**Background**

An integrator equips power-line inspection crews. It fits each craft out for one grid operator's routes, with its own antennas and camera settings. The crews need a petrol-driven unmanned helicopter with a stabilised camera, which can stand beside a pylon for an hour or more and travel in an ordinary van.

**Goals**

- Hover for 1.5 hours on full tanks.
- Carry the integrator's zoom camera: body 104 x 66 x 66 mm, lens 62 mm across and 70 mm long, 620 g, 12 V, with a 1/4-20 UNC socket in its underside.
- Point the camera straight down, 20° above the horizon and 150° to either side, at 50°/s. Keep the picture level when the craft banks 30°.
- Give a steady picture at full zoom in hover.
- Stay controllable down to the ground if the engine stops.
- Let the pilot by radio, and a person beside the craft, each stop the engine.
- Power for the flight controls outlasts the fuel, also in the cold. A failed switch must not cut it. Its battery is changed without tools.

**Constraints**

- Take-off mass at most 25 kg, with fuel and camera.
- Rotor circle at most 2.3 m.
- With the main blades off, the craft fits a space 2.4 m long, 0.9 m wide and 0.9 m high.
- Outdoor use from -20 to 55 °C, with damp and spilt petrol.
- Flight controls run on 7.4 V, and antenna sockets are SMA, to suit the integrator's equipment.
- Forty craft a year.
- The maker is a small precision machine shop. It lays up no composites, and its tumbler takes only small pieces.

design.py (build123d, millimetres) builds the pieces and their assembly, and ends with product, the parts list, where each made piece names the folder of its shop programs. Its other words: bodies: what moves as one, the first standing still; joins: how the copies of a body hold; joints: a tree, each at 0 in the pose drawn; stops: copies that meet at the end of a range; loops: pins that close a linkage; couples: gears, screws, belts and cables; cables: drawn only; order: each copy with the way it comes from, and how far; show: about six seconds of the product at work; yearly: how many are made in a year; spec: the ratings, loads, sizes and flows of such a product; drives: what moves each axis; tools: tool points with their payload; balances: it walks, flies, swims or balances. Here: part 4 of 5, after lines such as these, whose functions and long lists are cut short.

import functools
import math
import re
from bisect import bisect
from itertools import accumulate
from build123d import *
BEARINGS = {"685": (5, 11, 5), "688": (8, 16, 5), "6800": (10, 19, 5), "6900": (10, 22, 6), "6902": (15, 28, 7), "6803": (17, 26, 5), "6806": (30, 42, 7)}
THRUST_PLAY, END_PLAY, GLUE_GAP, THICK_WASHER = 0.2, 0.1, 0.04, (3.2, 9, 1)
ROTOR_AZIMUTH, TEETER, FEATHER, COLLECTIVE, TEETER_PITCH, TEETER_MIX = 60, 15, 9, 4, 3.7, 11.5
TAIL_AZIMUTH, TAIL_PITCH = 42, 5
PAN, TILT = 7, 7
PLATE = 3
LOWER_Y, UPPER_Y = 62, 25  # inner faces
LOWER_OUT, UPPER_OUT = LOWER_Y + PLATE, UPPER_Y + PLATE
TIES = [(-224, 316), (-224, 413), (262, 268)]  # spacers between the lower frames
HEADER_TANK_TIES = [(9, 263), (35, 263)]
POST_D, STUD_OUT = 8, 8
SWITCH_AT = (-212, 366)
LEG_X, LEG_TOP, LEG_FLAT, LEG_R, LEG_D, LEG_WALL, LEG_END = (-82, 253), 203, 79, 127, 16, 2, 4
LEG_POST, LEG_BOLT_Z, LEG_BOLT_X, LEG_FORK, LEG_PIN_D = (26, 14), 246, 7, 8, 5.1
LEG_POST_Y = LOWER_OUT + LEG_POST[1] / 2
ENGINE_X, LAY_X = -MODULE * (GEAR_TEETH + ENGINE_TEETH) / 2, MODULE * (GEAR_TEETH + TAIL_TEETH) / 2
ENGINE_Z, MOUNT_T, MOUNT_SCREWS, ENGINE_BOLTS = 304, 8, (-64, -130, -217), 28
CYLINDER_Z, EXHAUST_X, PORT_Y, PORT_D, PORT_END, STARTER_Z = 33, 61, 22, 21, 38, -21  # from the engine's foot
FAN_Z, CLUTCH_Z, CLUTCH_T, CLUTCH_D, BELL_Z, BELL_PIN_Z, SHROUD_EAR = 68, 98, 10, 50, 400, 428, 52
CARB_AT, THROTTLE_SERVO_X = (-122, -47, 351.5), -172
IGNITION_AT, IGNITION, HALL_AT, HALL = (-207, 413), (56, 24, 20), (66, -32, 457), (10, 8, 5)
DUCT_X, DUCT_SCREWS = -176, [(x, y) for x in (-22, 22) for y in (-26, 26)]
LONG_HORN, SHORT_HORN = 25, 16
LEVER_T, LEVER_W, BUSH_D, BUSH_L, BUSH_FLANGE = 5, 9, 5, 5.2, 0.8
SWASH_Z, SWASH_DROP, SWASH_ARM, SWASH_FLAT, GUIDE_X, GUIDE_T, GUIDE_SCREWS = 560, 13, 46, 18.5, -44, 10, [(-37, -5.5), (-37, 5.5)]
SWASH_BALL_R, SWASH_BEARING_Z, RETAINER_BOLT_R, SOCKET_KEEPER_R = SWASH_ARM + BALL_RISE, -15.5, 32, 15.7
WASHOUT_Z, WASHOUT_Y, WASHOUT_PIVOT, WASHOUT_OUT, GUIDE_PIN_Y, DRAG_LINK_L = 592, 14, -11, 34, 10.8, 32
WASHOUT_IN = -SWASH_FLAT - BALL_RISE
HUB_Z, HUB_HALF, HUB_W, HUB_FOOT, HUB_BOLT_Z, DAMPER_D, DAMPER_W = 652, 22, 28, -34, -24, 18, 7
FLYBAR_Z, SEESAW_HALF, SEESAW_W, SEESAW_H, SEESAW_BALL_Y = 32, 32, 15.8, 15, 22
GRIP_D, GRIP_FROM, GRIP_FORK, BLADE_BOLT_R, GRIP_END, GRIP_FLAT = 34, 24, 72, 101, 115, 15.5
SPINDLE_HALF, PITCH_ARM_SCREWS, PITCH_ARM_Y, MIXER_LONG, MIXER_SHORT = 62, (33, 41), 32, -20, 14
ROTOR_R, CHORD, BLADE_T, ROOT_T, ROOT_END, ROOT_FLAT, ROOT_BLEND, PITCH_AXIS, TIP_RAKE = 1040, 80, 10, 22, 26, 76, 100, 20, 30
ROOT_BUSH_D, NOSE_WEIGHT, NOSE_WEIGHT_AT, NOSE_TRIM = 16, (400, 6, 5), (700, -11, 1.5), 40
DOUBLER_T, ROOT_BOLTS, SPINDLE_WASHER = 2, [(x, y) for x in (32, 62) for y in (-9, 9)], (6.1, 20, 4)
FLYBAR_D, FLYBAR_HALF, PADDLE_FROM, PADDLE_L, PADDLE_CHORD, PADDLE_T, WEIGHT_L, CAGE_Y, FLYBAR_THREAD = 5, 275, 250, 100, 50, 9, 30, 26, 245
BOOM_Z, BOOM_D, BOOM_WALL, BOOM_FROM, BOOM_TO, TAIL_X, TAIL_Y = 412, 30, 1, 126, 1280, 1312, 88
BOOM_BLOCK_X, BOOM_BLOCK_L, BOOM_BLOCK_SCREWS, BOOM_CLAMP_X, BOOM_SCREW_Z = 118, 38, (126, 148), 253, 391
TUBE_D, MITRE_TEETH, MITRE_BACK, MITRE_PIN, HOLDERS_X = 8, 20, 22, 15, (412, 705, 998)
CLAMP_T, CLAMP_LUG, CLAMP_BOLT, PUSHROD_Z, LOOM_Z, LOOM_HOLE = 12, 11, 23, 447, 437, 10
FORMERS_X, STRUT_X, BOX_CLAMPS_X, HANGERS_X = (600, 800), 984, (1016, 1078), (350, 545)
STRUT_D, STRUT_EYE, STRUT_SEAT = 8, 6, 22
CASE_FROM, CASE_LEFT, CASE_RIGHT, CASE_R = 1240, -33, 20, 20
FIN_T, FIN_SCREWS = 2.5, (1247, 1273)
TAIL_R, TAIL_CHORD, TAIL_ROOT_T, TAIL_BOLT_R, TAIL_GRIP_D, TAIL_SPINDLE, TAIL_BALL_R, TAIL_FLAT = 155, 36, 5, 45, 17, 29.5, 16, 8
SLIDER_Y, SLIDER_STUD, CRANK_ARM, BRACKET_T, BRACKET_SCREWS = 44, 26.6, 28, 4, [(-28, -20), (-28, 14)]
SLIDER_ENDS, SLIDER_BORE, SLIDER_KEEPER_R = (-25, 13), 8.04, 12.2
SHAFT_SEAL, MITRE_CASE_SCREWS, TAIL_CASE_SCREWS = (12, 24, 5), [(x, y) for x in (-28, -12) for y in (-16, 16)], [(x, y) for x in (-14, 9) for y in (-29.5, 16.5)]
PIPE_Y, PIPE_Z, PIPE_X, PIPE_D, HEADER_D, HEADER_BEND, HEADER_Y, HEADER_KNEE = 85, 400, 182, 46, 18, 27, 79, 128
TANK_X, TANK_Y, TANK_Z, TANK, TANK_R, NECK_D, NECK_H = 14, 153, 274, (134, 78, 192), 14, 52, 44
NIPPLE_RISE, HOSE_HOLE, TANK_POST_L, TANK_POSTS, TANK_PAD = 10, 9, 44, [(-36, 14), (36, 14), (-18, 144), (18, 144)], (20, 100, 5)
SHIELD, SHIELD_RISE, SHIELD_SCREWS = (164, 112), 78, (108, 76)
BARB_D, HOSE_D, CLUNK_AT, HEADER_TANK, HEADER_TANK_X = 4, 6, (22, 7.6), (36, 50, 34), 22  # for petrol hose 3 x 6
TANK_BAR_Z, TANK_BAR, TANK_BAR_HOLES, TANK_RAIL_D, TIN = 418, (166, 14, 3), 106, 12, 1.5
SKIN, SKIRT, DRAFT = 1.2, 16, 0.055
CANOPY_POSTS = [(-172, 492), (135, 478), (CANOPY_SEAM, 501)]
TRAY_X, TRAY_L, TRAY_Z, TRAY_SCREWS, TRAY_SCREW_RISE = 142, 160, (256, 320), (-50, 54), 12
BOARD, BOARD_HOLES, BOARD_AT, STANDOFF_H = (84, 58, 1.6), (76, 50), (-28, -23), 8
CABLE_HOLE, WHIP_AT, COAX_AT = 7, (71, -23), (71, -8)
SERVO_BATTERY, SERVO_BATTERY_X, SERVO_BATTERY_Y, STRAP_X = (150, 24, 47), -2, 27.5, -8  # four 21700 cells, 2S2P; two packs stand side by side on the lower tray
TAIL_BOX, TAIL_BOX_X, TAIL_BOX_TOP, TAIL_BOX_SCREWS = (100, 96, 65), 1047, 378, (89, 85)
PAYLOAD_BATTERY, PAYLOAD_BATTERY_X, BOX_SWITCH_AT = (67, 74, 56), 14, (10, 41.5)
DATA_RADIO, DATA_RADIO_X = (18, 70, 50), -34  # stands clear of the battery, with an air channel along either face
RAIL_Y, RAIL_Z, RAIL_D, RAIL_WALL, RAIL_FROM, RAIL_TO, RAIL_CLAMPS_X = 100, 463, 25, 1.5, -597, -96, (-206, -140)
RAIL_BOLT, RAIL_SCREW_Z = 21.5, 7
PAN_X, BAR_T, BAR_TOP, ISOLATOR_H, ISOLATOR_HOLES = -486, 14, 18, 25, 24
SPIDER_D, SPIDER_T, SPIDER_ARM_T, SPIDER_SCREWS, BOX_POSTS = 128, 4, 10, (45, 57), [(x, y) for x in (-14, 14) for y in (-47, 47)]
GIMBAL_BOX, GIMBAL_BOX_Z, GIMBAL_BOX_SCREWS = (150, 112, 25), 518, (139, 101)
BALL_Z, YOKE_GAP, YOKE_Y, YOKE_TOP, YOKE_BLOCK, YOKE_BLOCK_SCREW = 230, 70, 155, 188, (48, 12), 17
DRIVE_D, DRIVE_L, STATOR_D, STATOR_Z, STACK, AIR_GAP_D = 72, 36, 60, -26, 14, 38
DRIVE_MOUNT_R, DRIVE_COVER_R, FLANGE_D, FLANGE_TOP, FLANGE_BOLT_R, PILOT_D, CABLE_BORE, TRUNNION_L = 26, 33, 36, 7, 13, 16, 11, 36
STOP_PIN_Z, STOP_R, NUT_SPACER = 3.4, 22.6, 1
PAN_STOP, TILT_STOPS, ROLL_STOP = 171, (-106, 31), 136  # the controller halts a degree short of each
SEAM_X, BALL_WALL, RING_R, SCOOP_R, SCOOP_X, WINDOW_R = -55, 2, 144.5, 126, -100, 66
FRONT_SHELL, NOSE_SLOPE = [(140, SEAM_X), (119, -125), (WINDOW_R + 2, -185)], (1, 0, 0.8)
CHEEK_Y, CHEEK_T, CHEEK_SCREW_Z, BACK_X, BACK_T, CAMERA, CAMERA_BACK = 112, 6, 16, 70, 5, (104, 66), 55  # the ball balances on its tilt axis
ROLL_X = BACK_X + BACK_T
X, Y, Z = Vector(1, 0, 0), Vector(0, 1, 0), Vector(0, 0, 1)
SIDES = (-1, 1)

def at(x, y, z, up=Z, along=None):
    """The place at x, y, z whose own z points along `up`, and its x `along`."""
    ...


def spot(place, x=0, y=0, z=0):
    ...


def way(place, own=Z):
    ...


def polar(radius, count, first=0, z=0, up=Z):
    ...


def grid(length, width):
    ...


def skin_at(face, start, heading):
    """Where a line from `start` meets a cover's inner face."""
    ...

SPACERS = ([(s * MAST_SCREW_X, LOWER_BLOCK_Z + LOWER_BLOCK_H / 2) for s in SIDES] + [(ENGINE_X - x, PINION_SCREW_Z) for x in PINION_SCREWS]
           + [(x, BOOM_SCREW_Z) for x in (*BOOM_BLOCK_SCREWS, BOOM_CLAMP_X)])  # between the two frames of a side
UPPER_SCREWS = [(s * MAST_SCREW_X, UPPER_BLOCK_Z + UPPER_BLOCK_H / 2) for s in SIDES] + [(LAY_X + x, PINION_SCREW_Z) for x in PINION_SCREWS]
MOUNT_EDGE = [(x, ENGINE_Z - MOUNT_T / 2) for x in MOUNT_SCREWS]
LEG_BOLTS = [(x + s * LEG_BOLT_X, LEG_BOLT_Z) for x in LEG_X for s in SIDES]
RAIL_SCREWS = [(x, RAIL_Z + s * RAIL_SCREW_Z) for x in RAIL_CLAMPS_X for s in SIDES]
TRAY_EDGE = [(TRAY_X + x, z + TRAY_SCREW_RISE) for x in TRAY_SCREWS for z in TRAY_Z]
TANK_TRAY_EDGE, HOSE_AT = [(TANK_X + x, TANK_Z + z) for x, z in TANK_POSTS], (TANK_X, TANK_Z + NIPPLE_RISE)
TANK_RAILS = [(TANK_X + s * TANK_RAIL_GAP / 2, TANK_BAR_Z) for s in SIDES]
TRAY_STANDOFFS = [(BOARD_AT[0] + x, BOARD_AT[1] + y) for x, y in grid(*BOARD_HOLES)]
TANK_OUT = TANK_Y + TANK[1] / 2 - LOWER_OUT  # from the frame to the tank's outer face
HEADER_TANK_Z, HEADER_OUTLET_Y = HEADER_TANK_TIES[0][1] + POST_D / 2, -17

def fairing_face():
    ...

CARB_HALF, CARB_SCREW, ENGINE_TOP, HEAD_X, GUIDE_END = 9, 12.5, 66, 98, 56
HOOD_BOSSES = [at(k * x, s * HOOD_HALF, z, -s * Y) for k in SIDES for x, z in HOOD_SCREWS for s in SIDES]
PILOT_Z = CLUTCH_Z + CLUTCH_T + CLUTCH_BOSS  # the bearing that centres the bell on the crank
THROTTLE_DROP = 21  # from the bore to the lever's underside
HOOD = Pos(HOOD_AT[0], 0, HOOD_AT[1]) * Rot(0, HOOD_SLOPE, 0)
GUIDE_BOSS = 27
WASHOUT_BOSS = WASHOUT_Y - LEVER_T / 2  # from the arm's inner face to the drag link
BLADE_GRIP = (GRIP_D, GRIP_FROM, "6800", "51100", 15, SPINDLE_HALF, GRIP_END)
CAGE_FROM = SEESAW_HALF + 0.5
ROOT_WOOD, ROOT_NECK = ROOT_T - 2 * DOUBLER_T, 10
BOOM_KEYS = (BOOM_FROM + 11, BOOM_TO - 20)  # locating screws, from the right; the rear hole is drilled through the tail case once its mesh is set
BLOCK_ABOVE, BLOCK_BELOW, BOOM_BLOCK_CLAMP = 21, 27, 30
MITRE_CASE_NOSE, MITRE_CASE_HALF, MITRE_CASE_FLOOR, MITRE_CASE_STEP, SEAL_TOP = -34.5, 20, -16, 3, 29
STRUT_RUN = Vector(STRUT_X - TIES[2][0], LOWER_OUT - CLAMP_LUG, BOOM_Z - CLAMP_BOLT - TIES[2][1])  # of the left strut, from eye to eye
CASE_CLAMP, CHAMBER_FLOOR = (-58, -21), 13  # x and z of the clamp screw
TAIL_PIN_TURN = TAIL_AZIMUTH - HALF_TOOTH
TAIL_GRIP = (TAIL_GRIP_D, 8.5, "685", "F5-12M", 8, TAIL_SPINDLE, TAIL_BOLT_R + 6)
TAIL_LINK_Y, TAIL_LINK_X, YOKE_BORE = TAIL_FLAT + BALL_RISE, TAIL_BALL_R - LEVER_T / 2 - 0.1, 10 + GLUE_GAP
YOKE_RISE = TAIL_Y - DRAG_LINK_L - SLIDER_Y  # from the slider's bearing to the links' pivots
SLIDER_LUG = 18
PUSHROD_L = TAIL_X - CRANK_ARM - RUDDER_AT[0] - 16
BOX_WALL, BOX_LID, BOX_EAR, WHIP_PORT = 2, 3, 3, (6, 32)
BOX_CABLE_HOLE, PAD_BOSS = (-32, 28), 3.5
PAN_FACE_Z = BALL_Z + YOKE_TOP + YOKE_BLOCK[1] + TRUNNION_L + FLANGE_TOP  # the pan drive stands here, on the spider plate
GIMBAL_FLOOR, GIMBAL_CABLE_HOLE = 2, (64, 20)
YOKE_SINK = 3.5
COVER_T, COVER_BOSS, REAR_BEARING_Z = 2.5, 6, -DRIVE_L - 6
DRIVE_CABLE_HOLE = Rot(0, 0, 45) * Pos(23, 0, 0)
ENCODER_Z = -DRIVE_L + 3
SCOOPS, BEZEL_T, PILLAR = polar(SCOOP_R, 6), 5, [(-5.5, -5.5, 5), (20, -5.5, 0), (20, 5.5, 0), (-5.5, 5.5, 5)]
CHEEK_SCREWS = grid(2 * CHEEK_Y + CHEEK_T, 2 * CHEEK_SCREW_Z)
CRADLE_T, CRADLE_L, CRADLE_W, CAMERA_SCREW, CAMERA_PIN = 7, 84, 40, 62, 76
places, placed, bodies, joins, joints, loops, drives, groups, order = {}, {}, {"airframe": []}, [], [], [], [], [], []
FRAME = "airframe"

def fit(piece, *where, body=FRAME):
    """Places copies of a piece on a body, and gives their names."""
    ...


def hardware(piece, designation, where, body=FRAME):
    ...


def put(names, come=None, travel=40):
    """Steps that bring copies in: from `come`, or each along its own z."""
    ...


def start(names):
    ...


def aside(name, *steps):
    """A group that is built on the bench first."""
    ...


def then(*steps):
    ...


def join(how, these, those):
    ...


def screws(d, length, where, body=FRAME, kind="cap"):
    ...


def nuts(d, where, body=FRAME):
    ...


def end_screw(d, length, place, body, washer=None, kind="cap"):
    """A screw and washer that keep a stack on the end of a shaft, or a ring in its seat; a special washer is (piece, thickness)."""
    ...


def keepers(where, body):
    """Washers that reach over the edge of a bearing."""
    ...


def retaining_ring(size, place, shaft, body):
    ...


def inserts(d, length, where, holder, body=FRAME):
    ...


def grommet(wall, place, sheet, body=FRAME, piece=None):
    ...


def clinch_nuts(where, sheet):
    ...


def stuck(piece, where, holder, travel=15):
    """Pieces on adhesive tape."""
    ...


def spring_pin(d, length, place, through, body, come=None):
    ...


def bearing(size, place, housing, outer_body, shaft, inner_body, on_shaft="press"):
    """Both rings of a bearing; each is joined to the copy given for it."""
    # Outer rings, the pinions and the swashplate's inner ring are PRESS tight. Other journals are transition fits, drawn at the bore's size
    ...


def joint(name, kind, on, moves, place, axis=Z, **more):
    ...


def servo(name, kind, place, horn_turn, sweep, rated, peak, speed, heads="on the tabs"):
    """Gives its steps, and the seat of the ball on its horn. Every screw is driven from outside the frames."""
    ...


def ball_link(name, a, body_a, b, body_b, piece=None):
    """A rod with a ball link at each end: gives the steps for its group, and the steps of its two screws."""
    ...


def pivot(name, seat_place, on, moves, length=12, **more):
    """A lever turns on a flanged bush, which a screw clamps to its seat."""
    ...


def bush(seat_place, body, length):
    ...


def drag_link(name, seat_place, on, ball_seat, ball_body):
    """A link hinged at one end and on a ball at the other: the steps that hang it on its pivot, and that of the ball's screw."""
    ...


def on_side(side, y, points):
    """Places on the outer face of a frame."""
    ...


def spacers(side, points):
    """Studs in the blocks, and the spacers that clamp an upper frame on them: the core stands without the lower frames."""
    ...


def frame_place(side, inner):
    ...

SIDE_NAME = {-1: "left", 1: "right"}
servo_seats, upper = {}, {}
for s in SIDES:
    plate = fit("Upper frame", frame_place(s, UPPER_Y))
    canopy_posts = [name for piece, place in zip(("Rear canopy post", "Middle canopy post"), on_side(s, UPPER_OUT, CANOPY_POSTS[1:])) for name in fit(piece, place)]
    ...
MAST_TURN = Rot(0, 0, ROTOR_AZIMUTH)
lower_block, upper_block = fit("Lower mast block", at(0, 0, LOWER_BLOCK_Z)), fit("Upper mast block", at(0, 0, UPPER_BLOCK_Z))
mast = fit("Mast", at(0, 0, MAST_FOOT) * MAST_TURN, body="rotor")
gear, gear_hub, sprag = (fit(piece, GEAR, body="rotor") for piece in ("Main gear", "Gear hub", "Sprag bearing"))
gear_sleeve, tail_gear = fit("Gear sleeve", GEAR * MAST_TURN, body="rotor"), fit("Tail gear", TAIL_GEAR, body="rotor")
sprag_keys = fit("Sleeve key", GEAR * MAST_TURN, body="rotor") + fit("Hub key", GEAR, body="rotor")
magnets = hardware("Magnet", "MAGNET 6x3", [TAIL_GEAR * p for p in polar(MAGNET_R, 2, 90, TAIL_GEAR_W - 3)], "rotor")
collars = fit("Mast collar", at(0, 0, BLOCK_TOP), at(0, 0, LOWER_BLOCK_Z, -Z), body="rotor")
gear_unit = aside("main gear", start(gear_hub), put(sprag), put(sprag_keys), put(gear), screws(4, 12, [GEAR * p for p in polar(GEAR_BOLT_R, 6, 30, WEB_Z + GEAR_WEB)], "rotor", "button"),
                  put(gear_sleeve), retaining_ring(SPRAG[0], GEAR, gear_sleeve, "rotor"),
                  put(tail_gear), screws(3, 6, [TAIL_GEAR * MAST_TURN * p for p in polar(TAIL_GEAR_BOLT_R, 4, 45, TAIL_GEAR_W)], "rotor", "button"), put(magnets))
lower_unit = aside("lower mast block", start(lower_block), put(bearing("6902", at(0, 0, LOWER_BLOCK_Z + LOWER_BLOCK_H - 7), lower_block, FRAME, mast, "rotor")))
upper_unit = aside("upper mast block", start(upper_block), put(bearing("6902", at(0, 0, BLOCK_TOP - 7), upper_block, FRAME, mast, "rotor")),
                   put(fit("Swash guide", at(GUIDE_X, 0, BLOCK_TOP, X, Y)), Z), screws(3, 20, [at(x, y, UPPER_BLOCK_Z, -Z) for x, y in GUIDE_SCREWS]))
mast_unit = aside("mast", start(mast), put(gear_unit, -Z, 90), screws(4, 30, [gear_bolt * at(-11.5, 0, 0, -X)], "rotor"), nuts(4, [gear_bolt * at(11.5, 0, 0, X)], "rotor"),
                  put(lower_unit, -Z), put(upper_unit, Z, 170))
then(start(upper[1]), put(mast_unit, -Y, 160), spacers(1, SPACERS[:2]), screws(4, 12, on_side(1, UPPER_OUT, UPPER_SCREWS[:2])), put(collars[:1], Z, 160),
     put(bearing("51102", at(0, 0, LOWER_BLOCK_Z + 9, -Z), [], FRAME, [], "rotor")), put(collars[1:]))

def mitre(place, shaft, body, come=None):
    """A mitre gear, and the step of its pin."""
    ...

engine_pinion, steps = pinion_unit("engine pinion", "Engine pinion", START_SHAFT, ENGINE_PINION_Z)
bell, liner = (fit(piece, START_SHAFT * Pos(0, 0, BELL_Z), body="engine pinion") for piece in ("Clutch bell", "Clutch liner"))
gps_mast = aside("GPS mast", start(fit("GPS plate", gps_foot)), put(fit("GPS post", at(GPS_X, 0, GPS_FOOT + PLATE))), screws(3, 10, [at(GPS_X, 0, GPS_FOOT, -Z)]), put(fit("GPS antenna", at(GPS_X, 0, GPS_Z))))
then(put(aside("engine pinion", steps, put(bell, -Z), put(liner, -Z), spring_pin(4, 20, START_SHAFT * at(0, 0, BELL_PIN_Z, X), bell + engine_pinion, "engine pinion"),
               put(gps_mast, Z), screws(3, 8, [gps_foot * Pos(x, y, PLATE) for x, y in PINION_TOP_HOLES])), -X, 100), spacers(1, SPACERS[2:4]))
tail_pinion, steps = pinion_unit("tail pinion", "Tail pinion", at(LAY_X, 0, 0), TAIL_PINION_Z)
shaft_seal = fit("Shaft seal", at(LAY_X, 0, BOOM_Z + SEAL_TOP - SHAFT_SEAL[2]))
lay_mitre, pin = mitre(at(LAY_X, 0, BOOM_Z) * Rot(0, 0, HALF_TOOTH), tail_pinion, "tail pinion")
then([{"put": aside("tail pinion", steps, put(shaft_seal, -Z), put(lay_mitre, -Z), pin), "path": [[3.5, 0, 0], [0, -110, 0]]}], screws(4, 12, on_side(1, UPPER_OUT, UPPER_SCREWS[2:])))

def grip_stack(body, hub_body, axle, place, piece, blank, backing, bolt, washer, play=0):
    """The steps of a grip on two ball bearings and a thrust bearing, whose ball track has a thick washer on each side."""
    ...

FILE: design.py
def blade_bolt(place, radius, d, length, grip_d, body, head=-1, piece=None):
    faces = [place * at(0, s * (grip_d / 2 - 0.8), radius, s * Y) for s in (head, -head)]
    bolt = put(fit(piece, faces[0], body=body), travel=length + 10) if piece else screws(d, length, faces[:1], body)
    return bolt + nuts(d, faces[1:], body)


# Tail rotor and its gear case
CASE, ALONG_BOOM = at(TAIL_X, 0, BOOM_Z), lambda x: at(x, 0, BOOM_Z, X, Y)
TAIL_SHAFT = CASE * Rot(0, -TAIL_AZIMUTH, 0) * at(0, 0, 0, Y, Z)
TAIL_ROTOR = TAIL_SHAFT * at(0, 0, TAIL_Y, -Z, X)  # z toward the boom, x along the blades
SPAN = at(0, 0, 0, X, -Y)  # a grip or a hub along a rotor's x
SLIDER = TAIL_ROTOR * Pos(0, 0, TAIL_Y - SLIDER_Y)
tail_case, tail_shaft = fit("Tail case", CASE), fit("Tail shaft", TAIL_SHAFT, body="tail rotor")
tail_tube, tail_hub = fit("Tail tube", at(LAY_X, 0, BOOM_Z, X, Z), body="tail tube"), fit("Tail hub", TAIL_ROTOR * SPAN, body="tail rotor")
(front_mitre, front_pin), (rear_mitre, rear_pin) = (mitre(at(x, 0, BOOM_Z, s * X, Z), tail_tube, "tail tube", -s * Z) for x, s in ((LAY_X, 1), (TAIL_X, -1)))
tail_mitre, tail_pin = mitre(TAIL_SHAFT * Rot(0, 0, TAIL_PIN_TURN) * at(0, 0, 0, -Z, X), tail_shaft, "tail rotor")
joint("tail tube", "hinge", FRAME, "tail tube", ALONG_BOOM(LAY_X + MITRE_BACK + 2.5))
joint("tail rotor", "hinge", FRAME, "tail rotor", TAIL_SHAFT * Pos(0, 0, CASE_RIGHT - 2.5))
slider_sleeve, pitch_yoke = fit("Slider sleeve", SLIDER, body="pitch yoke"), fit("Pitch yoke", SLIDER * Pos(0, 0, -YOKE_RISE), body="pitch yoke")
ring_place = CASE * at(0, SLIDER_Y, 0, -Y, X)
slider_ring = fit("Slider ring", ring_place, body="slider ring")
join("glue", slider_sleeve, pitch_yoke)  # retaining compound takes the torque, the snap ring the pull
joint("tail slider", "slide", "tail rotor", "pitch yoke", SLIDER)
joint("slider ring", "hinge", "pitch yoke", "slider ring", SLIDER)
slider_steps = (start(slider_ring) + put(bearing("6800", SLIDER * Pos(0, 0, -1.5), slider_ring, "slider ring", slider_sleeve, "pitch yoke"))
                + keepers([ring_place * p for p in polar(SLIDER_KEEPER_R, 2, z=3.5)], "slider ring") + put(slider_sleeve, travel=50) + put(pitch_yoke, Y)
                + retaining_ring(10, SLIDER * Pos(0, 0, -YOKE_RISE - 4), slider_sleeve, "pitch yoke") + put(fit("Ball stud", ring_place * at(0, SLIDER_LUG, 0, Y), body="slider ring")))
hub_steps, ball_screws, tail_blades = start(tail_hub), [], []
for k, letter in enumerate("AB"):
    side, body = TAIL_ROTOR * Rot(0, 0, 180 * k), f"tail grip {letter}"
    pitch = side * Rot(-TAIL_PITCH, 0, 0)
    hub_steps += grip_stack(body, "tail rotor", tail_hub, pitch * SPAN, "Tail grip", TAIL_GRIP, "Thrust shim", (3, 8), ("Thick washer", THICK_WASHER[2]), END_PLAY)
    steps, screw = drag_link(f"tail link {letter}", side * at(TAIL_LINK_X, -TAIL_LINK_Y, DRAG_LINK_L, X), "pitch yoke", pitch * SPAN * at(TAIL_FLAT, 0, TAIL_BALL_R, X), body)
    slider_steps += steps
    ball_screws += screw
    wing = fit("Tail blade", pitch * Pos(TAIL_BOLT_R, 0, 0), body=body)
    root_bushes = fit("Tail bush", *[pitch * at(TAIL_BOLT_R, 0, s * TAIL_ROOT_T / 2, s * Z) for s in SIDES], body=body)
    join("glue", root_bushes, wing)
    tail_blades += put(aside(f"tail blade {letter}", start(wing), put(root_bushes)), way(pitch, X)) + blade_bolt(pitch * SPAN, TAIL_BOLT_R, 3, 20, TAIL_GRIP_D, body, 1)
BRACKET = CASE * Pos(0, 0, CASE_R)
CRANK_SEAT = BRACKET * Pos(-CRANK_ARM, SLIDER_Y, BRACKET_T)
loops.append({"between": ["bellcrank", "slider ring"], "type": "slot", "at": list(spot(CASE, 0, SLIDER_Y, SLIDER_STUD)), "axis": [1, 0, 0], "along": [0, 0, 1]})

# Boom
boom, boom_block_copy, boom_clamp = fit("Boom", ALONG_BOOM(BOOM_FROM)), fit("Boom block", at(BOOM_BLOCK_X, 0, BOOM_Z)), fit("Boom clamp", at(BOOM_CLAMP_X, 0, BOOM_Z))
formers, box_clamps = fit("Fairing former", *map(ALONG_BOOM, (*FORMERS_X, STRUT_X))), fit("Box clamp", *map(ALONG_BOOM, BOX_CLAMPS_X))
hangers, holders = fit("Pipe hanger", *map(ALONG_BOOM, HANGERS_X)), fit("Bearing holder", *map(ALONG_BOOM, HOLDERS_X))
join("clamp", boom_block_copy + boom_clamp + formers + box_clamps + tail_case, boom)
join("press", holders, boom)
join("press", shaft_seal, boom_block_copy)
MITRE_COVER = at(BOOM_BLOCK_X, 0, BOOM_Z + MITRE_CASE_FLOOR, -Z, X)
tube_steps = start(tail_tube)
for x, holder in zip(HOLDERS_X, holders):
    tube_steps += put(aside(f"tube bearing at {x}", start([holder]), put(bearing("688", ALONG_BOOM(x - 2.5), [holder], FRAME, tail_tube, "tail tube", "glue"))), X, TAIL_X - x + 10)
case_steps = start(tail_case) + put(bearing("688", at(TAIL_X - MITRE_BACK, 0, BOOM_Z, -X), tail_case, FRAME, tail_tube, "tail tube", "glue"), travel=70)
shaft_bearings = [bearing("688", CASE * at(0, y, 0, s * Y), tail_case, FRAME, tail_shaft, "tail rotor") for y, s in ((CASE_LEFT + 5, -1), (CASE_RIGHT - 5, 1))]
case_steps += [{"put": rear_mitre, "path": [[3.5, 0, 0], [0, 0, 50]]}]
shaft_unit = aside("tail shaft", start(tail_shaft), put(shaft_bearings[1], -Y, 60))  # up to the collar; a tube then presses the outer ring into the case
tail = aside("tail boom", start(boom), put(boom_clamp, X, 1100), *[put([name], X, BOOM_TO + 20 - placed[name].position.X) for name in hangers + formers + box_clamps],
             *[grommet(CLAMP_T, at(x + CLAMP_T / 2, 0, LOOM_Z, X), [former], piece="Loom grommet") for x, former in zip(FORMERS_X, formers)],
             put(aside("tail tube", tube_steps), X, 1250),
             put(aside("boom block", start(boom_block_copy), put(bearing("688", ALONG_BOOM(LAY_X + MITRE_BACK), boom_block_copy, FRAME, tail_tube, "tail tube", "glue"), travel=50),
                       [{"put": front_mitre, "path": [[-3.5, 0, 0], [0, 0, -50]]}]), -X, 80),
             front_pin, put(fit("Mitre cover", MITRE_COVER)), screws(3, 6, [MITRE_COVER * Pos(x, y, TIN) for x, y in MITRE_CASE_SCREWS], kind="button"),
             put(aside("tail case", case_steps), X, 80), rear_pin,
             screws(3, 12, [at(BOOM_KEYS[0], UPPER_Y - 0.5, BOOM_Z, Y)], kind="set"), screws(3, 8, [at(BOOM_KEYS[1], CASE_RIGHT, BOOM_Z, Y)], kind="set"),
             screws(3, 30, [at(x, -20, BOOM_Z + BLOCK_ABOVE) for x in (BOOM_BLOCK_X + BOOM_BLOCK_CLAMP, BOOM_CLAMP_X)] + [CASE * at(CASE_CLAMP[0], CASE_RIGHT, CASE_CLAMP[1], Y)]),
             screws(4, 20, [at(x, -CLAMP_LUG, BOOM_Z - CLAMP_BOLT, -Y) for x in FORMERS_X]), screws(4, 12, [at(x, 0, BOOM_Z - 27, -Z) for x in HANGERS_X], kind="set"),
             [{"put": tail_mitre, "path": [[0, -3.6, 0], [0, 0, 50]]}], put(shaft_unit, Y, 70), tail_pin,
             put(fit("Tail spacer", CASE * at(0, -MITRE_BACK, 0, -Y), body="tail rotor")), put(shaft_bearings[0]), end_screw(4, 8, TAIL_SHAFT * at(0, 0, CASE_LEFT, -Z), "tail rotor"),
             put(aside("tail slider", slider_steps), Y, 70), put(aside("tail head", hub_steps), Y), spring_pin(2.5, 16, TAIL_ROTOR * at(0, 0, 0, Y), tail_hub + tail_shaft, "tail rotor"), ball_screws,
             put(fit("Tail case cover", BRACKET)), screws(3, 6, [BRACKET * Pos(x, y, TIN) for x, y in TAIL_CASE_SCREWS], kind="button"),
             put(fit("Crank bracket", BRACKET)), screws(3, 8, [BRACKET * Pos(x, y, BRACKET_T - 2) for x, y in BRACKET_SCREWS], kind="button"),
             put(fit("Bellcrank", CRANK_SEAT * Pos(0, 0, 0.1), body="bellcrank")), pivot("bellcrank", CRANK_SEAT, FRAME, "bellcrank", 10),
             put(fit("Fin", CASE * at(0, CASE_LEFT, 0, -Y, X))), screws(3, 10, [at(x, CASE_LEFT - FIN_T, BOOM_Z, -Y) for x in FIN_SCREWS], kind="button"))
(rod, front_end, rear_end), front_screw, rear_screw = ball_link("pushrod", rudder_seat, "tail servo horn", CRANK_SEAT * Pos(0, -SLIDER_Y, LEVER_T + 0.1), "bellcrank", "Pushrod")
then([{"put": tail, "path": [[0, 0, -26], [0, -160, 0]]}], spacers(1, SPACERS[4:]), put(upper[-1], -Y, 120), screws(4, 12, on_side(-1, UPPER_OUT, UPPER_SCREWS)), spacers(-1, SPACERS),
     put(rod[0]["put"], way(placed[rod[0]["put"][0]]), PUSHROD_L + 60), front_end, rear_end, front_screw, rear_screw)

# Engine on its mount
BLOCK = at(ENGINE_X, 0, ENGINE_Z)
CARB_PLACE = at(*CARB_AT)
mount, engine, crankshaft = fit("Engine mount", at(0, 0, ENGINE_Z - MOUNT_T)), fit("Engine", BLOCK), fit("Crankshaft", BLOCK, body="crankshaft")
carburettor, air_filter = fit("Carburettor", CARB_PLACE), fit("Air filter", CARB_PLACE * at(0, -CARB_HALF - 5, 0, -Y))
plug_caps = fit("Plug cap", *[BLOCK * at(s * (HEAD_X + 4), 0, CYLINDER_Z, s * X) for s in SIDES])
port_clamps = fit("Exhaust clamp", *[BLOCK * at(-s * EXHAUST_X, s * PORT_END, CYLINDER_Z, s * Y, -Z) for s in SIDES])
clutch = fit("Clutch", BLOCK * Pos(0, 0, CLUTCH_Z), body="crankshaft")
join("press", plug_caps, engine)
join("clamp", air_filter, carburettor)
joint("crankshaft", "hinge", FRAME, "crankshaft", BLOCK * Pos(0, 0, ENGINE_TOP - 20))
joint("throttle lever", "hinge", FRAME, "throttle lever", CARB_PLACE * Pos(0, 0, -10))
# Of the engine's 3.4 kW the fan takes 50 W, the main mesh 100 W and the tail 350 W: 2.9 kW reach the rotor at 1,417 rpm.
drives.append({"joint": "rotor", "by": engine + crankshaft, "rated": 19.5, "peak": 21.5, "speed": 8500})
throttle_steps, throttle_seat = servo("throttle servo", "Light", at(THROTTLE_SERVO_X, CARB_AT[1], ENGINE_Z), -90, 37.5, 0.6, 1.2, 1000, "tapped")
steps, servo_screw, lever_screw = ball_link("throttle link", throttle_seat, "throttle servo horn", CARB_PLACE * at(0, -SHORT_HORN, -THROTTLE_DROP, -Z), "throttle lever")
carb_unit = aside("carburettor", start(carburettor + fit("Throttle lever", CARB_PLACE, body="throttle lever")), put(aside("throttle link", *steps), -Z), lever_screw)
engine_unit = aside("engine", start(mount), throttle_steps, put(engine + crankshaft, Z, 80), screws(5, 16, [BLOCK * at(x, y, -MOUNT_T, -Z) for x, y in grid(2 * ENGINE_BOLTS, 2 * ENGINE_BOLTS)]),
                    put(fit("Fan", BLOCK * Pos(0, 0, FAN_Z), body="crankshaft"), travel=60), put(clutch), put(bearing("6800", BLOCK * Pos(0, 0, PILOT_Z), [], "engine pinion", crankshaft, "crankshaft")),
                    end_screw(6, 16, BLOCK * Pos(0, 0, PILOT_Z + BEARINGS["6800"][2]), "crankshaft", kind="button"),
                    put(fit("Fan shroud", BLOCK * Pos(0, 0, ENGINE_TOP)), Z, 70), screws(3, 6, [BLOCK * Pos(0, s * SHROUD_EAR, ENGINE_TOP + 3) for s in SIDES]),
                    put(fit("Cylinder hood", *[BLOCK * turn * HOOD for turn in polar(0, 2)]), Z, 60), screws(3, 6, [BLOCK * boss * at(0, 0, -TIN, -Z) for boss in HOOD_BOSSES], kind="button"),
                    put(plug_caps + port_clamps), put(carb_unit, -Y), screws(4, 25, [CARB_PLACE * at(s * CARB_SCREW, -CARB_HALF, 0, -Y) for s in SIDES]), put(air_filter), servo_screw,
                    put(fit("Air duct", at(DUCT_X, 0, ENGINE_Z - MOUNT_T)), -Z), screws(3, 10, [at(DUCT_X + x, y, ENGINE_Z - MOUNT_T - 3, -Z) for x, y in DUCT_SCREWS]))

# Trays with the avionics
LOW_TRAY, HIGH_TRAY = (at(TRAY_X, 0, z) for z in TRAY_Z)
trays = fit("Tray", LOW_TRAY, HIGH_TRAY)
tray_steps = [start([tray]) + clinch_nuts([placed[tray] * at(x, s * (LOWER_Y - TIN), TRAY_SCREW_RISE, -s * Y) for x in TRAY_SCREWS for s in SIDES], [tray]) for tray in trays]
BATTERY = LOW_TRAY * Pos(0, SERVO_BATTERY_Y, 0)
BOARD_PLACE = HIGH_TRAY * Pos(*BOARD_AT, STANDOFF_H)
servo_battery = fit("Servo battery", *[BATTERY * Pos(SERVO_BATTERY_X, s * SERVO_BATTERY[1] / 2, TIN) for s in SIDES])
battery_strap = fit("Battery strap", BATTERY * Pos(STRAP_X, 0, 0))
standoffs = hardware("Standoff", f"STANDOFF M3x{STANDOFF_H}", [HIGH_TRAY * Pos(x, y, 0) for x, y in TRAY_STANDOFFS])
autopilot, receiver = fit("Autopilot", HIGH_TRAY * Pos(-32, 33, TIN)), fit("Receiver", HIGH_TRAY * Pos(46, 33, TIN))
join("tie", battery_strap, servo_battery)
join("glue", servo_battery, trays[:1])  # hook-and-loop tape, which peels off for a change of battery
join("press", standoffs, trays[1:])
join("glue", autopilot + receiver, trays[1:])  # on damping foam tape, which isn't drawn
tray_units = (aside("battery tray", tray_steps[0], put(servo_battery[:1]), put(servo_battery[1:]), [{"put": battery_strap, "in_place": "tied"}], put(fit("Belly whip", LOW_TRAY * Pos(*WHIP_AT, 0)), -Z),
                    put(fit("SMA nut", LOW_TRAY * Pos(*WHIP_AT, TIN)))),
              aside("avionics tray", tray_steps[1], put(standoffs, -Z), put(fit("Power board", BOARD_PLACE)), screws(3, 6, [BOARD_PLACE * Pos(x, y, BOARD[2]) for x, y in grid(*BOARD_HOLES)]),
                    put(autopilot + receiver), stuck("Stop receiver", [HIGH_TRAY * Pos(40, -26, TIN)], trays[1:]), grommet(TIN, HIGH_TRAY * Pos(*COAX_AT, TIN), trays[1:])))


def ties(points):
    return fit("Frame tie", *[at(x, -LOWER_Y, z, Y) for x, z in points])


# Lower frames, legs and struts. Engine, trays and ties are screwed to the right frame one by one; the left one closes the box.
rail_clamps, lower = {}, {}
for s in SIDES:
    plate, switch = fit("Lower frame", frame_place(s, LOWER_Y)), fit("Toggle switch", at(SWITCH_AT[0], s * LOWER_OUT, SWITCH_AT[1], s * Y, Z))
    rail_clamps[s] = fit("Rail clamp", *[at(x, s * RAIL_Y, RAIL_Z, s * X, s * Y) for x in RAIL_CLAMPS_X])
    ignition = stuck("Ignition module", [at(IGNITION_AT[0], LOWER_Y, IGNITION_AT[1], -Y, Z)], plate) if s > 0 else []  # on foam tape, clear of the exhaust
    side_frame = aside(f"{SIDE_NAME[s]} lower frame", start(plate), grommet(PLATE, *on_side(s, LOWER_OUT, [HOSE_AT]), plate, piece="Hose grommet"),
                       put(fit("Tank post", *on_side(s, LOWER_OUT, TANK_TRAY_EDGE))), put(fit("Tank rail", *on_side(s, LOWER_OUT, TANK_RAILS))),
                       screws(4, 10, on_side(-s, -LOWER_Y, TANK_TRAY_EDGE + TANK_RAILS), kind="button"), ignition,
                       put(switch, -s * Y), put(fit("Switch nut", placed[switch[0]])), put(rail_clamps[s], s * Y), screws(4, 12, on_side(-s, -LOWER_Y, RAIL_SCREWS)),
                       put(fit("Front canopy post", *on_side(s, LOWER_OUT, CANOPY_POSTS[:1]))), screws(3, 10, on_side(-s, -LOWER_Y, CANOPY_POSTS[:1])))
    lower[s] = put(side_frame, s * Y, 80) + screws(4, 12, on_side(s, LOWER_OUT, SPACERS))
tank_ties, header_tank = ties(HEADER_TANK_TIES), fit("Header tank", at(HEADER_TANK_X, 0, HEADER_TANK_Z))
header_strap = fit("Header tank strap", at(HEADER_TANK_X, 0, HEADER_TANK_Z - POST_D, Z, Y))
join("tie", header_strap, header_tank)
join("rests", header_tank, tank_ties)
then(lower[1], put(engine_unit, -Z, 130), screws(4, 12, on_side(1, LOWER_OUT, MOUNT_EDGE)),
     *[put(unit, -Y, 140) + screws(3, 8, on_side(1, LOWER_OUT, TRAY_EDGE[k::2]), kind="button") for k, unit in enumerate(tray_units)],
     put(ties(TIES[:2]) + tank_ties, -Y, 140), screws(4, 12, on_side(1, LOWER_OUT, TIES[:2] + HEADER_TANK_TIES)), put(header_tank, -Y, 110), [{"put": header_strap, "in_place": "tied"}],
     lower[-1], screws(4, 12, on_side(-1, LOWER_OUT, MOUNT_EDGE + TIES[:2] + HEADER_TANK_TIES)), screws(3, 8, on_side(-1, LOWER_OUT, TRAY_EDGE), kind="button"))
for x in LEG_X:
    leg, feet = fit("Leg", at(x, 0, LEG_TOP)), fit("Foot", *[at(x, s * (LEG_FLAT + LEG_R), 0) for s in SIDES])
    join("press", feet, leg)
    heads, ends = ([at(x + k * LEG_POST[0] / 2, s * LEG_POST_Y, LEG_TOP, k * X) for s in SIDES] for k in SIDES)
    bolts = [(u, z) for u, z in LEG_BOLTS if abs(u - x) < LEG_POST[0]]
    then(put(aside(f"leg at {x}", start(leg), put(feet, -Z), put(fit("Leg post", *[at(x, s * LEG_POST_Y, LEG_TOP, -Y, X) for s in SIDES]), Z), screws(5, 35, heads), nuts(5, ends)), -Z, 60),
         *[screws(4, 25, on_side(s, LOWER_OUT + LEG_POST[1], bolts)) + nuts(4, on_side(-s, -LOWER_Y, bolts)) for s in SIDES])
then(put(fit("Starter knob", BLOCK * at(0, GUIDE_END, STARTER_Z, Y, X))), put(ties(TIES[2:]), X))
for s in SIDES:
    low, high = Vector(TIES[2][0], s * (LOWER_OUT + STRUT_EYE / 2), TIES[2][1]), Vector(STRUT_X, s * (CLAMP_LUG + STRUT_EYE / 2), BOOM_Z - CLAMP_BOLT)
    flat_run = Vector(STRUT_RUN.X, 0, STRUT_RUN.Z)
    strut, ends = fit("Strut", at(*low, high - low)), fit("Strut end", at(*low, -s * Y, flat_run), at(*high, s * Y, -flat_run))
    join("glue", ends, strut)
    then(put(aside(f"{SIDE_NAME[s]} strut", start(strut), put(ends[:1], low - high), put(ends[1:], high - low)), s * Y), screws(4, 20, on_side(s, LOWER_OUT + STRUT_EYE, TIES[2:])))
strut_bolt = [(STRUT_X, BOOM_Z - CLAMP_BOLT)]
then(screws(4, 40, on_side(-1, CLAMP_LUG + STRUT_EYE, strut_bolt)), nuts(4, on_side(1, CLAMP_LUG + STRUT_EYE, strut_bolt)))

# Tail box with the radio and the payload battery
TUB, LID = at(TAIL_BOX_X, 0, TAIL_BOX_TOP - TAIL_BOX[2]), at(TAIL_BOX_X, 0, TAIL_BOX_TOP)
tub, whip_place = fit("Tail box", TUB), TUB * at(-TAIL_BOX[0] / 2, *WHIP_PORT, -X, Z)
lid, box_switch = fit("Tail box lid", LID), LID * Pos(*BOX_SWITCH_AT, BOX_LID)
lid_unit = aside("tail box lid", start(lid), put(fit("Toggle switch", box_switch), -Z), put(fit("Switch nut", box_switch)), stuck("Battery pad", [LID * at(PAYLOAD_BATTERY_X, 0, -PAD_BOSS, -Z)], lid))
box_bolts = [(x, BOOM_Z - CLAMP_BOLT) for x in BOX_CLAMPS_X]
then(put(aside("tail box", start(tub), inserts(3, 5, [LID * Pos(x, y, 0) for x, y in grid(*TAIL_BOX_SCREWS)], tub), put(fit("Box whip", whip_place)),
               put(fit("SMA nut", whip_place * at(0, 0, -BOX_WALL, -Z)), travel=15), stuck("Data radio", [TUB * Pos(DATA_RADIO_X, 0, BOX_WALL)], tub, 70), stuck("Fuse holder", [TUB * Pos(*BOX_SWITCH_AT, BOX_WALL)], tub, 70),
               put(fit("Payload battery", TUB * Pos(PAYLOAD_BATTERY_X, 0, BOX_WALL)), Z, 70), put(lid_unit, Z),
               screws(3, 8, [LID * Pos(x, y, BOX_LID) for x, y in grid(*TAIL_BOX_SCREWS)], kind="cover")), -Z),
     screws(4, 35, on_side(-1, CLAMP_LUG + BOX_EAR, box_bolts)), nuts(4, on_side(1, CLAMP_LUG + BOX_EAR, box_bolts)))

# Exhausts and tanks
for s in SIDES:
    outward, side = Rot(0, 0, 90 - 90 * s), SIDE_NAME[s]
    header_copy, wrap = (fit(f"{side.capitalize()} {piece}", at(ENGINE_X - s * EXHAUST_X, 0, ENGINE_Z + CYLINDER_Z)) for piece in ("header", "header wrap"))
    coupler, pipe = fit("Pipe coupler", at(PIPE_X, s * PIPE_Y, PIPE_Z, -X, -Z)), fit("Tuned pipe", at(PIPE_X, s * PIPE_Y, PIPE_Z, X))
    pipe_rings = fit("Pipe ring", *[at(x, s * PIPE_Y, PIPE_Z, X) for x in HANGERS_X])
    tank, cap = fit("Fuel tank", at(TANK_X, s * TANK_Y, TANK_Z) * outward), fit("Tank cap", at(TANK_X, s * TANK_Y, TANK_Z + TANK[2] + NECK_H))
    clunk = fit("Clunk", at(TANK_X + CLUNK_AT[0], s * TANK_Y, TANK_Z + CLUNK_AT[1], X))
    shelf_place = at(TANK_X, s * LOWER_OUT, TANK_Z) * outward
    shield_place = shelf_place * at(0, TANK_POST_L - STANDOFF_H, SHIELD_RISE, Y, X)
    shelf, shield = fit("Tank tray", shelf_place), fit("Heat shield", shield_place)
    shield_posts = hardware("Standoff", f"STANDOFF M3x{STANDOFF_H}", [shield_place * Pos(x, y, 0) for x, y in grid(*SHIELD_SCREWS)])
    for pipe_ring, hanger in zip(pipe_rings, hangers):
        join("snap", [pipe_ring], [hanger])
    join("linked", wrap, header_copy)
    join("clamp", coupler, header_copy + pipe)
    join("clamp", [port_clamps[s > 0]], engine + header_copy)
    join("press", shield_posts, shield)
    join("rests", tank, shelf)
    back = LOWER_OUT + TANK_POST_L + TIN
    then(put(aside(f"{side} header", start(header_copy), [{"put": wrap, "in_place": "wound"}]), s * Y, 80), put(coupler, X), put(pipe_rings, travel=15), put(pipe, X, 420),
         put(aside(f"{side} tank tray", start(shield), put(shield_posts, -s * Y), put(shelf, s * Y),
                   screws(3, 6, [placed[name] * Pos(0, 0, STANDOFF_H + TIN) for name in shield_posts], kind="button")), s * Y),
         screws(4, 8, on_side(s, back, TANK_TRAY_EDGE), kind="button"), stuck("Tank pad", [at(TANK_X + x, s * back, TANK_Z + 80, s * Y, X) for x in (-36, 36)], shelf),
         [{"put": tank, "path": [[0, 0, 24], [0, s * 120, 0]]}, {"put": clunk, "path": [[-CLUNK_AT[0] - 11, 0, 10], [0, 0, 260]]}], put(cap),
         put(fit("Tank bar", at(TANK_X, s * (LOWER_OUT + TANK_OUT), TANK_BAR_Z, s * Y, X))), screws(4, 12, on_side(s, LOWER_OUT + TANK_OUT + TANK_BAR[2], TANK_RAILS)))

# Swashplate
SWASH, SWASH_OUTER = at(0, 0, SWASH_Z) * MAST_TURN, at(0, 0, SWASH_Z - SWASH_DROP)
inner_ring, outer_ring = fit("Swash inner ring", SWASH, body="swash inner"), fit("Swash outer ring", SWASH_OUTER, body="swash outer")
socket, guide_pin = fit("Swash socket", SWASH, body="swash inner"), hardware("Swash pin", "ISO2338 3x24", [SWASH_OUTER * at(5.5 - GUIDE_BOSS, 0, 0, -X)], "swash outer")
join("press", socket, inner_ring)
join("press", guide_pin, outer_ring)
joint("collective", "slide", "rotor", "swash ball", SWASH)
joint("cyclic", "ball", "swash ball", "swash inner", SWASH)
joint("swash bearing", "hinge", "swash inner", "swash outer", SWASH_OUTER)
GUIDED = SWASH_OUTER * at(GUIDE_X + GUIDE_T / 2, 0, 0, -X)
joint("guide ball", "slide", "swash outer", "guide ball", GUIDED)
loops.append({"between": [FRAME, "guide ball"], "type": "slot", "at": list(GUIDED.position), "axis": [1, 0, 0], "along": [0, 0, 1]})
RETAINER = SWASH_OUTER * Pos(0, 0, 4.5)
then(put(aside("swashplate", start(outer_ring), put(guide_pin), put(fit("Guide ball", GUIDED, body="guide ball")), put(bearing("6806", SWASH * Pos(0, 0, SWASH_BEARING_Z), outer_ring, "swash outer", inner_ring, "swash inner")),
               put(fit("Swash retainer", RETAINER, body="swash outer")), screws(3, 8, [RETAINER * p for p in polar(RETAINER_BOLT_R, 3, z=2)], "swash outer", "button"),
               put(inner_ring), retaining_ring(30, SWASH * Pos(0, 0, SWASH_BEARING_Z), inner_ring, "swash inner"), put(socket + fit("Swash ball", SWASH, body="swash ball")),
               keepers([SWASH * p for p in polar(SOCKET_KEEPER_R, 2, 45, 4.5)], "swash inner")), Z, 120))
for name, ball_seat in zip(("rear", "right", "left"), polar(SWASH_ARM, 3, up=X)):
    steps, low_screw, high_screw = ball_link(f"{name} servo link", servo_seats[name], f"{name} servo horn", SWASH_OUTER * ball_seat, "swash outer")
    then(put(aside(f"{name} servo link", *steps), way(servo_seats[name]) + way(SWASH_OUTER * ball_seat), 12), low_screw, high_screw)

# Washout, head and flybar
HEAD, WASHOUT = at(0, 0, HUB_Z) * MAST_TURN, at(0, 0, WASHOUT_Z) * MAST_TURN
SEESAW = HEAD * Pos(0, 0, FLYBAR_Z) * Rot(-TEETER, 0, 0)
FLYBAR = SEESAW * Rot(0, -FEATHER, 0)
hub, seesaw, flybar = fit("Rotor hub", HEAD, body="rotor"), fit("Seesaw", SEESAW, body="seesaw"), fit("Flybar", FLYBAR * at(0, 0, 0, Y), body="flybar")
guide_pins = hardware("Washout pin", "ISO2338 3x45", [HEAD * at(0, s * GUIDE_PIN_Y, HUB_FOOT + 12, -Z) for s in SIDES], "rotor")
join("press", guide_pins, hub)
joint("washout", "slide", "rotor", "washout base", WASHOUT)
joint("teeter", "hinge", "rotor", "seesaw", SEESAW, X, range=[0, 2 * TEETER], holds_by="load")
joint("feather", "hinge", "seesaw", "flybar", SEESAW, Y)
washout_steps = start(fit("Washout base", WASHOUT, body="washout base"))
spindle = fit("Spindle", HEAD * SPAN, body="rotor")
head_steps = start(hub) + put(guide_pins) + put(spindle, travel=110)
seesaw_steps, seesaw_pivots, before_head, after_head, flybar_steps, main_blades = start(seesaw), [], [], [], put(flybar, travel=340), []
for k, letter in enumerate("AB"):
    half_turn, sign = Rot(0, 0, 180 * k), 1 - 2 * k
    side, beam, bar, body = HEAD * half_turn, SEESAW * half_turn, FLYBAR * half_turn, f"grip {letter}"
    pitch = side * Rot(-COLLECTIVE - sign * TEETER_PITCH, 0, 0)
    mixer_seat, arm_seat = pitch * at(0, -PITCH_ARM_Y, 0, -Y, X), WASHOUT * half_turn * at(WASHOUT_PIVOT, WASHOUT_Y, 0, Y, X)
    mixer, arm = mixer_seat * Pos(0, 0, 0.1) * Rot(0, 0, -sign * TEETER_MIX), arm_seat * Pos(0, 0, 0.1)
    mixer_body, arm_body = f"mixer {letter}", f"washout arm {letter}"
    # washout arm with its drag link
    arm_copy = fit("Washout arm", arm, body=arm_body)
    washout_pivot = pivot(arm_body, arm_seat, "washout base", arm_body)
    steps, drag_screw = drag_link(f"drag link {letter}", arm * at(WASHOUT_IN - WASHOUT_PIVOT, 0, -WASHOUT_BOSS, -Z), arm_body, SWASH * half_turn * at(-SWASH_FLAT, 0, 0, -X), "swash inner")
    washout_steps += put(aside(arm_body, start(arm_copy), steps), way(arm)) + washout_pivot
    # grip, pitch arm and mixer
    head_steps += put(fit("Damper", side * SPAN * Pos(0, 0, HUB_HALF - DAMPER_W), body="rotor"), travel=60) + put(fit("Grip spacer", side * SPAN * Pos(0, 0, HUB_HALF), body="rotor"), travel=60)
    head_steps += grip_stack(body, "rotor", spindle, pitch * SPAN, "Blade grip", BLADE_GRIP, "Backing washer", (6, 20), ("Spindle washer", SPINDLE_WASHER[2]))
    head_steps += put(fit("Pitch arm", pitch, body=body), way(pitch, -Y)) + screws(3, 12, [pitch * at(x, -GRIP_FLAT - 6.5, 0, -Y) for x in PITCH_ARM_SCREWS], body)
    mixer_copy, mixer_pivot = fit("Mixer", mixer, body=mixer_body), pivot(mixer_body, mixer_seat, body, mixer_body)
    steps, low_screw, high_screw = ball_link(f"seesaw link {letter}", mixer * at(MIXER_LONG, 0, 0, -Z), mixer_body, beam * at(-SEESAW_W / 2, -SEESAW_BALL_Y, 0, -X), "seesaw")
    seesaw_steps += put(bearing("685", beam * at(0, SEESAW_HALF - 5, 0, Y), seesaw, "seesaw", flybar, "flybar"))
    seesaw_pivots += bush(beam * at(SEESAW_W / 2, 0, 0, X), "seesaw", 10) + put(aside(mixer_body, start(mixer_copy), put(aside(f"seesaw link {letter}", *steps), -way(mixer)), low_screw), way(mixer)) + mixer_pivot + high_screw
    # links from the swashplate to the mixer and from the washout to the flybar
    swash_seat, washout_seat = SWASH * half_turn * at(0, -SWASH_FLAT, 0, -Y), arm * Pos(WASHOUT_OUT - WASHOUT_PIVOT, 0, LEVER_T)
    before_head += drag_screw
    (rod, low_end, high_end), low_screw, high_screw = ball_link(f"pitch link {letter}", swash_seat, "swash inner", mixer * Pos(MIXER_SHORT, 0, LEVER_T), mixer_body)
    before_head += put(aside(f"pitch link {letter}", rod, low_end), way(swash_seat), 15) + low_screw
    after_head += high_end + high_screw
    steps, low_screw, high_screw = ball_link(f"flybar link {letter}", washout_seat, arm_body, bar * at(WASHOUT_OUT, CAGE_Y, 0, -Y), "flybar")
    after_head += put(aside(f"flybar link {letter}", *steps), way(side, X), 15) + low_screw + high_screw
    # flybar and blade
    flybar_steps += (put(fit("Shim", bar * at(0, SEESAW_HALF, 0, Y), body="flybar"), travel=260) + put(fit("Flybar arm", bar, body="flybar"), way(bar, Y), 260)
                     + screws(3, 4, [bar * Pos(0, CAGE_FROM + 5, FLYBAR_D / 2 + 4)], "flybar", "set"))
    weight = bar * at(0, FLYBAR_THREAD - WEIGHT_L, 0, Y, Z)
    paddle = fit("Paddle", bar * at(0, PADDLE_FROM, 0, Z, Y), body="flybar")
    main_blades += (put(fit("Flybar weight", weight, body="flybar"), travel=70) + screws(3, 4, [weight * at(FLYBAR_D / 2 + 4, 0, WEIGHT_L / 2, X)], "flybar", "set")
                    + put(hardware("Jam nut", "ISO4035 M5", [bar * at(0, PADDLE_FROM - FLYBAR_D / 2, 0, Y)], "flybar"))
                    + put(aside(f"paddle {letter}", start(paddle), inserts(5, 8, [bar * at(0, PADDLE_FROM, 0, -Y)], paddle, "flybar")), way(bar, Y)))
    wing, root_bush = (fit(piece, pitch * Pos(BLADE_BOLT_R, 0, 0), body=body) for piece in ("Main blade", "Root bush"))
    nose_weight = fit("Nose weight", placed[wing[0]] * Pos(NOSE_WEIGHT_AT) * at(0, 0, -NOSE_WEIGHT[2] / 2, X, Y), body=body)
    doublers = fit("Root doubler", *[placed[wing[0]] * at(0, 0, s * ROOT_WOOD / 2, s * Z, X) for s in SIDES], body=body)
    heads, ends = ([placed[wing[0]] * at(x, y, s * ROOT_T / 2, s * Z) for x, y in ROOT_BOLTS] for s in (1, -1))
    join("glue", root_bush + nose_weight + doublers, wing)
    blade_unit = aside(f"blade {letter}", start(wing), put(root_bush), put(doublers), screws(4, 30, heads, body, "button"), nuts(4, ends, body), put(nose_weight, -way(pitch)))
    main_blades += put(blade_unit, way(pitch, X), 60) + blade_bolt(pitch * SPAN, BLADE_BOLT_R, 6, 40, GRIP_D, body, piece="Blade bolt")
then(put(aside("washout", washout_steps), Z, 100), before_head)
head = aside("rotor head", head_steps, put(aside("seesaw", seesaw_steps), Z), seesaw_pivots, flybar_steps)

# Rails, fairing and rotors
rails = fit("Rail", *[at(RAIL_FROM, s * RAIL_Y, RAIL_Z, X) for s in SIDES])
rail_plugs = []
for rail, s in zip(rails, SIDES):
    rail_plugs += fit("Rail plug", at(RAIL_FROM, s * RAIL_Y, RAIL_Z, -X), at(RAIL_TO, s * RAIL_Y, RAIL_Z, X))
    join("clamp", rail_clamps[s], [rail])
    join("press", rail_plugs[-2:], [rail])
then(put(rails, -X, 150), put(rail_plugs, travel=15), screws(3, 16, [placed[name] * at(9, -RAIL_BOLT, 0, X) for s in SIDES for name in rail_clamps[s]]),
     put(fit("Boom fairing", at(0, 0, 0)), Z, 100), screws(4, 8, [at(x, 0, skin_at(fairing_face(), (x, 0, BOOM_Z), Z).Z + SKIN + 0.02) for x in (*FORMERS_X, STRUT_X)], kind="cover"),
     put(head, Z, 130), screws(4, 35, [HEAD * at(-SEESAW_W / 2 - 0.1 - LEVER_T, 0, HUB_BOLT_Z, -X)], "rotor"),
     nuts(4, [HEAD * at(SEESAW_W / 2 + 0.1 + LEVER_T, 0, HUB_BOLT_Z, X)], "rotor"), after_head, main_blades, tail_blades)


# Pan, tilt and roll drives
stop_pins = {}


def direct_drive(name, housing, housing_body, shaft, shaft_body):
    """One drive, built on the bench; `housing` and `shaft` differ by the joint's angle."""
    on_housing = lambda piece, z, turn=Rot(): fit(piece, housing * Pos(0, 0, z) * turn, body=housing_body)
    on_shaft = lambda piece, z: fit(piece, shaft * Pos(0, 0, z), body=shaft_body)
    cup, stator, cover = on_housing("Drive housing", 0), on_housing("Motor stator", STATOR_Z), on_housing("Drive cover", -DRIVE_L)
    reader = fit("Encoder head", housing * Rot(0, 0, 135) * Pos(17, 0, -DRIVE_L), body=housing_body)
    spindle, carrier, rotor, code_ring = on_shaft("Drive shaft", 0), on_shaft("Rotor carrier", 0), on_shaft("Motor rotor", STATOR_Z), on_shaft("Encoder ring", ENCODER_Z)
    stop_pins[name] = hardware("Stop pin", "ISO2338 3x12", [shaft * at(FLANGE_D / 2 - 8, 0, STOP_PIN_Z, X)], shaft_body)
    join("press", stop_pins[name], spindle)
    for these, those in ((stator, cup), (rotor + code_ring + spindle, carrier), (reader, cover)):
        join("glue", these, those)
    out, back = way(housing), -way(housing)
    drives.append({"joint": name, "by": stator + rotor, "rated": 0.65, "peak": 0.8, "speed": 60})  # the driver's 3 A set the peak
    return aside(f"{name} drive", start(cup), put(bearing("6803", housing * Pos(0, 0, -5), cup, housing_body, spindle, shaft_body)), put(stator, back), put(spindle, out, 60), put(stop_pins[name]),
                 put(aside(f"{name} rotor", start(carrier), put(rotor), put(code_ring, back)), back, 50),
                 put(aside(f"{name} cover", start(cover), put(reader), grommet(COVER_T, housing * DRIVE_CABLE_HOLE * at(0, 0, -DRIVE_L - COVER_T, -Z), cover, housing_body),
                           put(bearing("6803", housing * Pos(0, 0, REAR_BEARING_Z), cover, housing_body, [], shaft_body), back)), back),
                 screws(3, 8, [housing * p for p in polar(DRIVE_COVER_R, 4, 0, -DRIVE_L - COVER_T, -Z)], housing_body, "button"),
                 put(fit("Nut spacer", shaft * at(0, 0, REAR_BEARING_Z, -Z), body=shaft_body)), put(fit("Lock nut", shaft * at(0, 0, REAR_BEARING_Z - NUT_SPACER, -Z), body=shaft_body)))


def drive_screws(housing, thick, length, body):
    return screws(3, length, [housing * p for p in polar(DRIVE_MOUNT_R, 4, 45, thick)], body, "button")


def trunnion(piece, shaft, length):
    """A trunnion and the yoke block on its end."""
    block = shaft * Pos(0, 0, FLANGE_TOP + TRUNNION_L)
    return (put(fit(piece, shaft * Pos(0, 0, FLANGE_TOP), body="yoke"), travel=60) + put(fit("Yoke block", block, body="yoke"))
            + screws(3, length, [block * p for p in polar(FLANGE_BOLT_R, 4, 45, YOKE_BLOCK[1] - YOKE_SINK)], "yoke"))


# Camera ball
YOKE = at(PAN_X, 0, BALL_Z) * Rot(0, 0, PAN)
TILTED = YOKE * Rot(0, -TILT, 0)
BALL = TILTED * at(0, 0, 0, X, Y)
ROLL, BACK = BALL * at(0, 0, ROLL_X, -Z, -X), way(BALL)
PAN_HOUSING, PAN_SHAFT = at(PAN_X, 0, PAN_FACE_Z, -Z, X), YOKE * at(0, 0, PAN_FACE_Z - BALL_Z, -Z, X)
cheeks, tilt_shafts = ({s: base * at(0, s * CHEEK_Y, 0, s * Y, X) for s in SIDES} for base in (TILTED, YOKE))
TRAVEL = {"pan": [s * PAN_STOP - PAN for s in SIDES], "tilt": [TILT + angle for angle in TILT_STOPS], "roll": [s * ROLL_STOP for s in SIDES]}
joint("pan", "hinge", FRAME, "yoke", PAN_HOUSING * at(0, 0, -2.5, -Z), range=TRAVEL["pan"])
joint("tilt", "hinge", "yoke", "ball", cheeks[1] * Pos(0, 0, -2.5), range=TRAVEL["tilt"])
joint("roll", "hinge", "ball", "camera", ROLL * Pos(0, 0, -2.5), range=TRAVEL["roll"])
idle_housing, CRADLE, BEZEL = fit("Idle housing", cheeks[-1], body="ball"), ROLL * Pos(0, 0, FLANGE_TOP), BALL * at(0, 0, FRONT_SHELL[-1][1] + BEZEL_T, -Z)
on_cheek = {-1: aside("idle bearing", start(idle_housing), put(bearing("6803", cheeks[-1] * Pos(0, 0, -5), idle_housing, "ball", ["Idle trunnion-1"], "yoke"))),
            1: direct_drive("tilt", cheeks[1], "ball", tilt_shafts[1], "yoke")}
front_shell, rear_shell = fit("Front shell", BALL, body="ball"), fit("Rear shell", BALL, body="ball")
bezel, window = fit("Window bezel", BEZEL, body="ball"), fit("Window", BEZEL, body="ball")
join("glue", bezel, front_shell + window)
camera, cradle = (fit(piece, CRADLE, body="camera") for piece in ("Camera", "Camera cradle"))
camera_pin = hardware("Camera pin", "ISO2338 3x10", [CRADLE * at(0, -CAMERA[1] / 2 - CRADLE_T, CAMERA_PIN, Y)], "camera")
join("press", camera_pin, cradle)
ball = aside("camera ball", start(fit("Seam ring", BALL * Pos(0, 0, SEAM_X), body="ball")),
             *[put(aside(f"{SIDE_NAME[s]} cheek", start(fit("Cheek", cheeks[s], body="ball")), put(on_cheek[s], -way(cheeks[s])), drive_screws(cheeks[s], CHEEK_T, 12, "ball")), BACK) for s in SIDES],
             screws(3, 10, [BALL * at(x, y, SEAM_X, -Z) for x, y in CHEEK_SCREWS], "ball"),
             put(aside("back plate", start(fit("Back plate", BALL * Pos(0, 0, BACK_X), body="ball")), put(direct_drive("roll", ROLL, "ball", ROLL, "camera"), BACK), drive_screws(ROLL, BACK_T, 10, "ball"),
                       put(cradle), screws(3, 12, [CRADLE * p for p in polar(FLANGE_BOLT_R, 4, 45, CRADLE_T)], "camera"), put(camera_pin), put(camera, way(CRADLE, Y)),
                       put(fit("Camera screw", CRADLE * at(0, -CAMERA[1] / 2 - CRADLE_T, CAMERA_SCREW, -Y), body="camera"))), BACK, 220),
             screws(3, 12, [BALL * Pos(x, y, ROLL_X) for x, y in CHEEK_SCREWS], "ball"),
             put(aside("rear shell", start(rear_shell), inserts(4, 6, [BALL * p * at(0, 0, SEAM_X + PLATE, -Z) for p in SCOOPS], rear_shell, "ball")), BACK, 180),
             put(aside("front shell", start(front_shell), put(window), put(bezel)), -BACK, 120), screws(4, 55, [BALL * p * at(0, 0, SCOOP_X, -Z) for p in SCOOPS], "ball"),
             trunnion("Idle trunnion", tilt_shafts[-1], 16), trunnion("Trunnion", tilt_shafts[1], 50))

# Spider, yoke and cross bars
SPIDER, GIMBAL_FLOOR_PLACE = at(PAN_X, 0, PAN_FACE_Z), at(PAN_X, 0, GIMBAL_BOX_Z)

under_spider = lambda points: [SPIDER * at(x, y, -SPIDER_T, -Z) for x, y, *_ in points]
box_floor, box_cover = fit("Gimbal box floor", GIMBAL_FLOOR_PLACE), fit("Gimbal box", GIMBAL_FLOOR_PLACE * Pos(0, 0, GIMBAL_FLOOR))
controller = fit("Gimbal controller", GIMBAL_FLOOR_PLACE * Pos(-50, 0, GIMBAL_FLOOR))
join("glue", controller, box_floor)  # thermal tape
box_screws = [GIMBAL_FLOOR_PLACE * at(x, y, 0, -Z) for x, y in grid(*GIMBAL_BOX_SCREWS)]
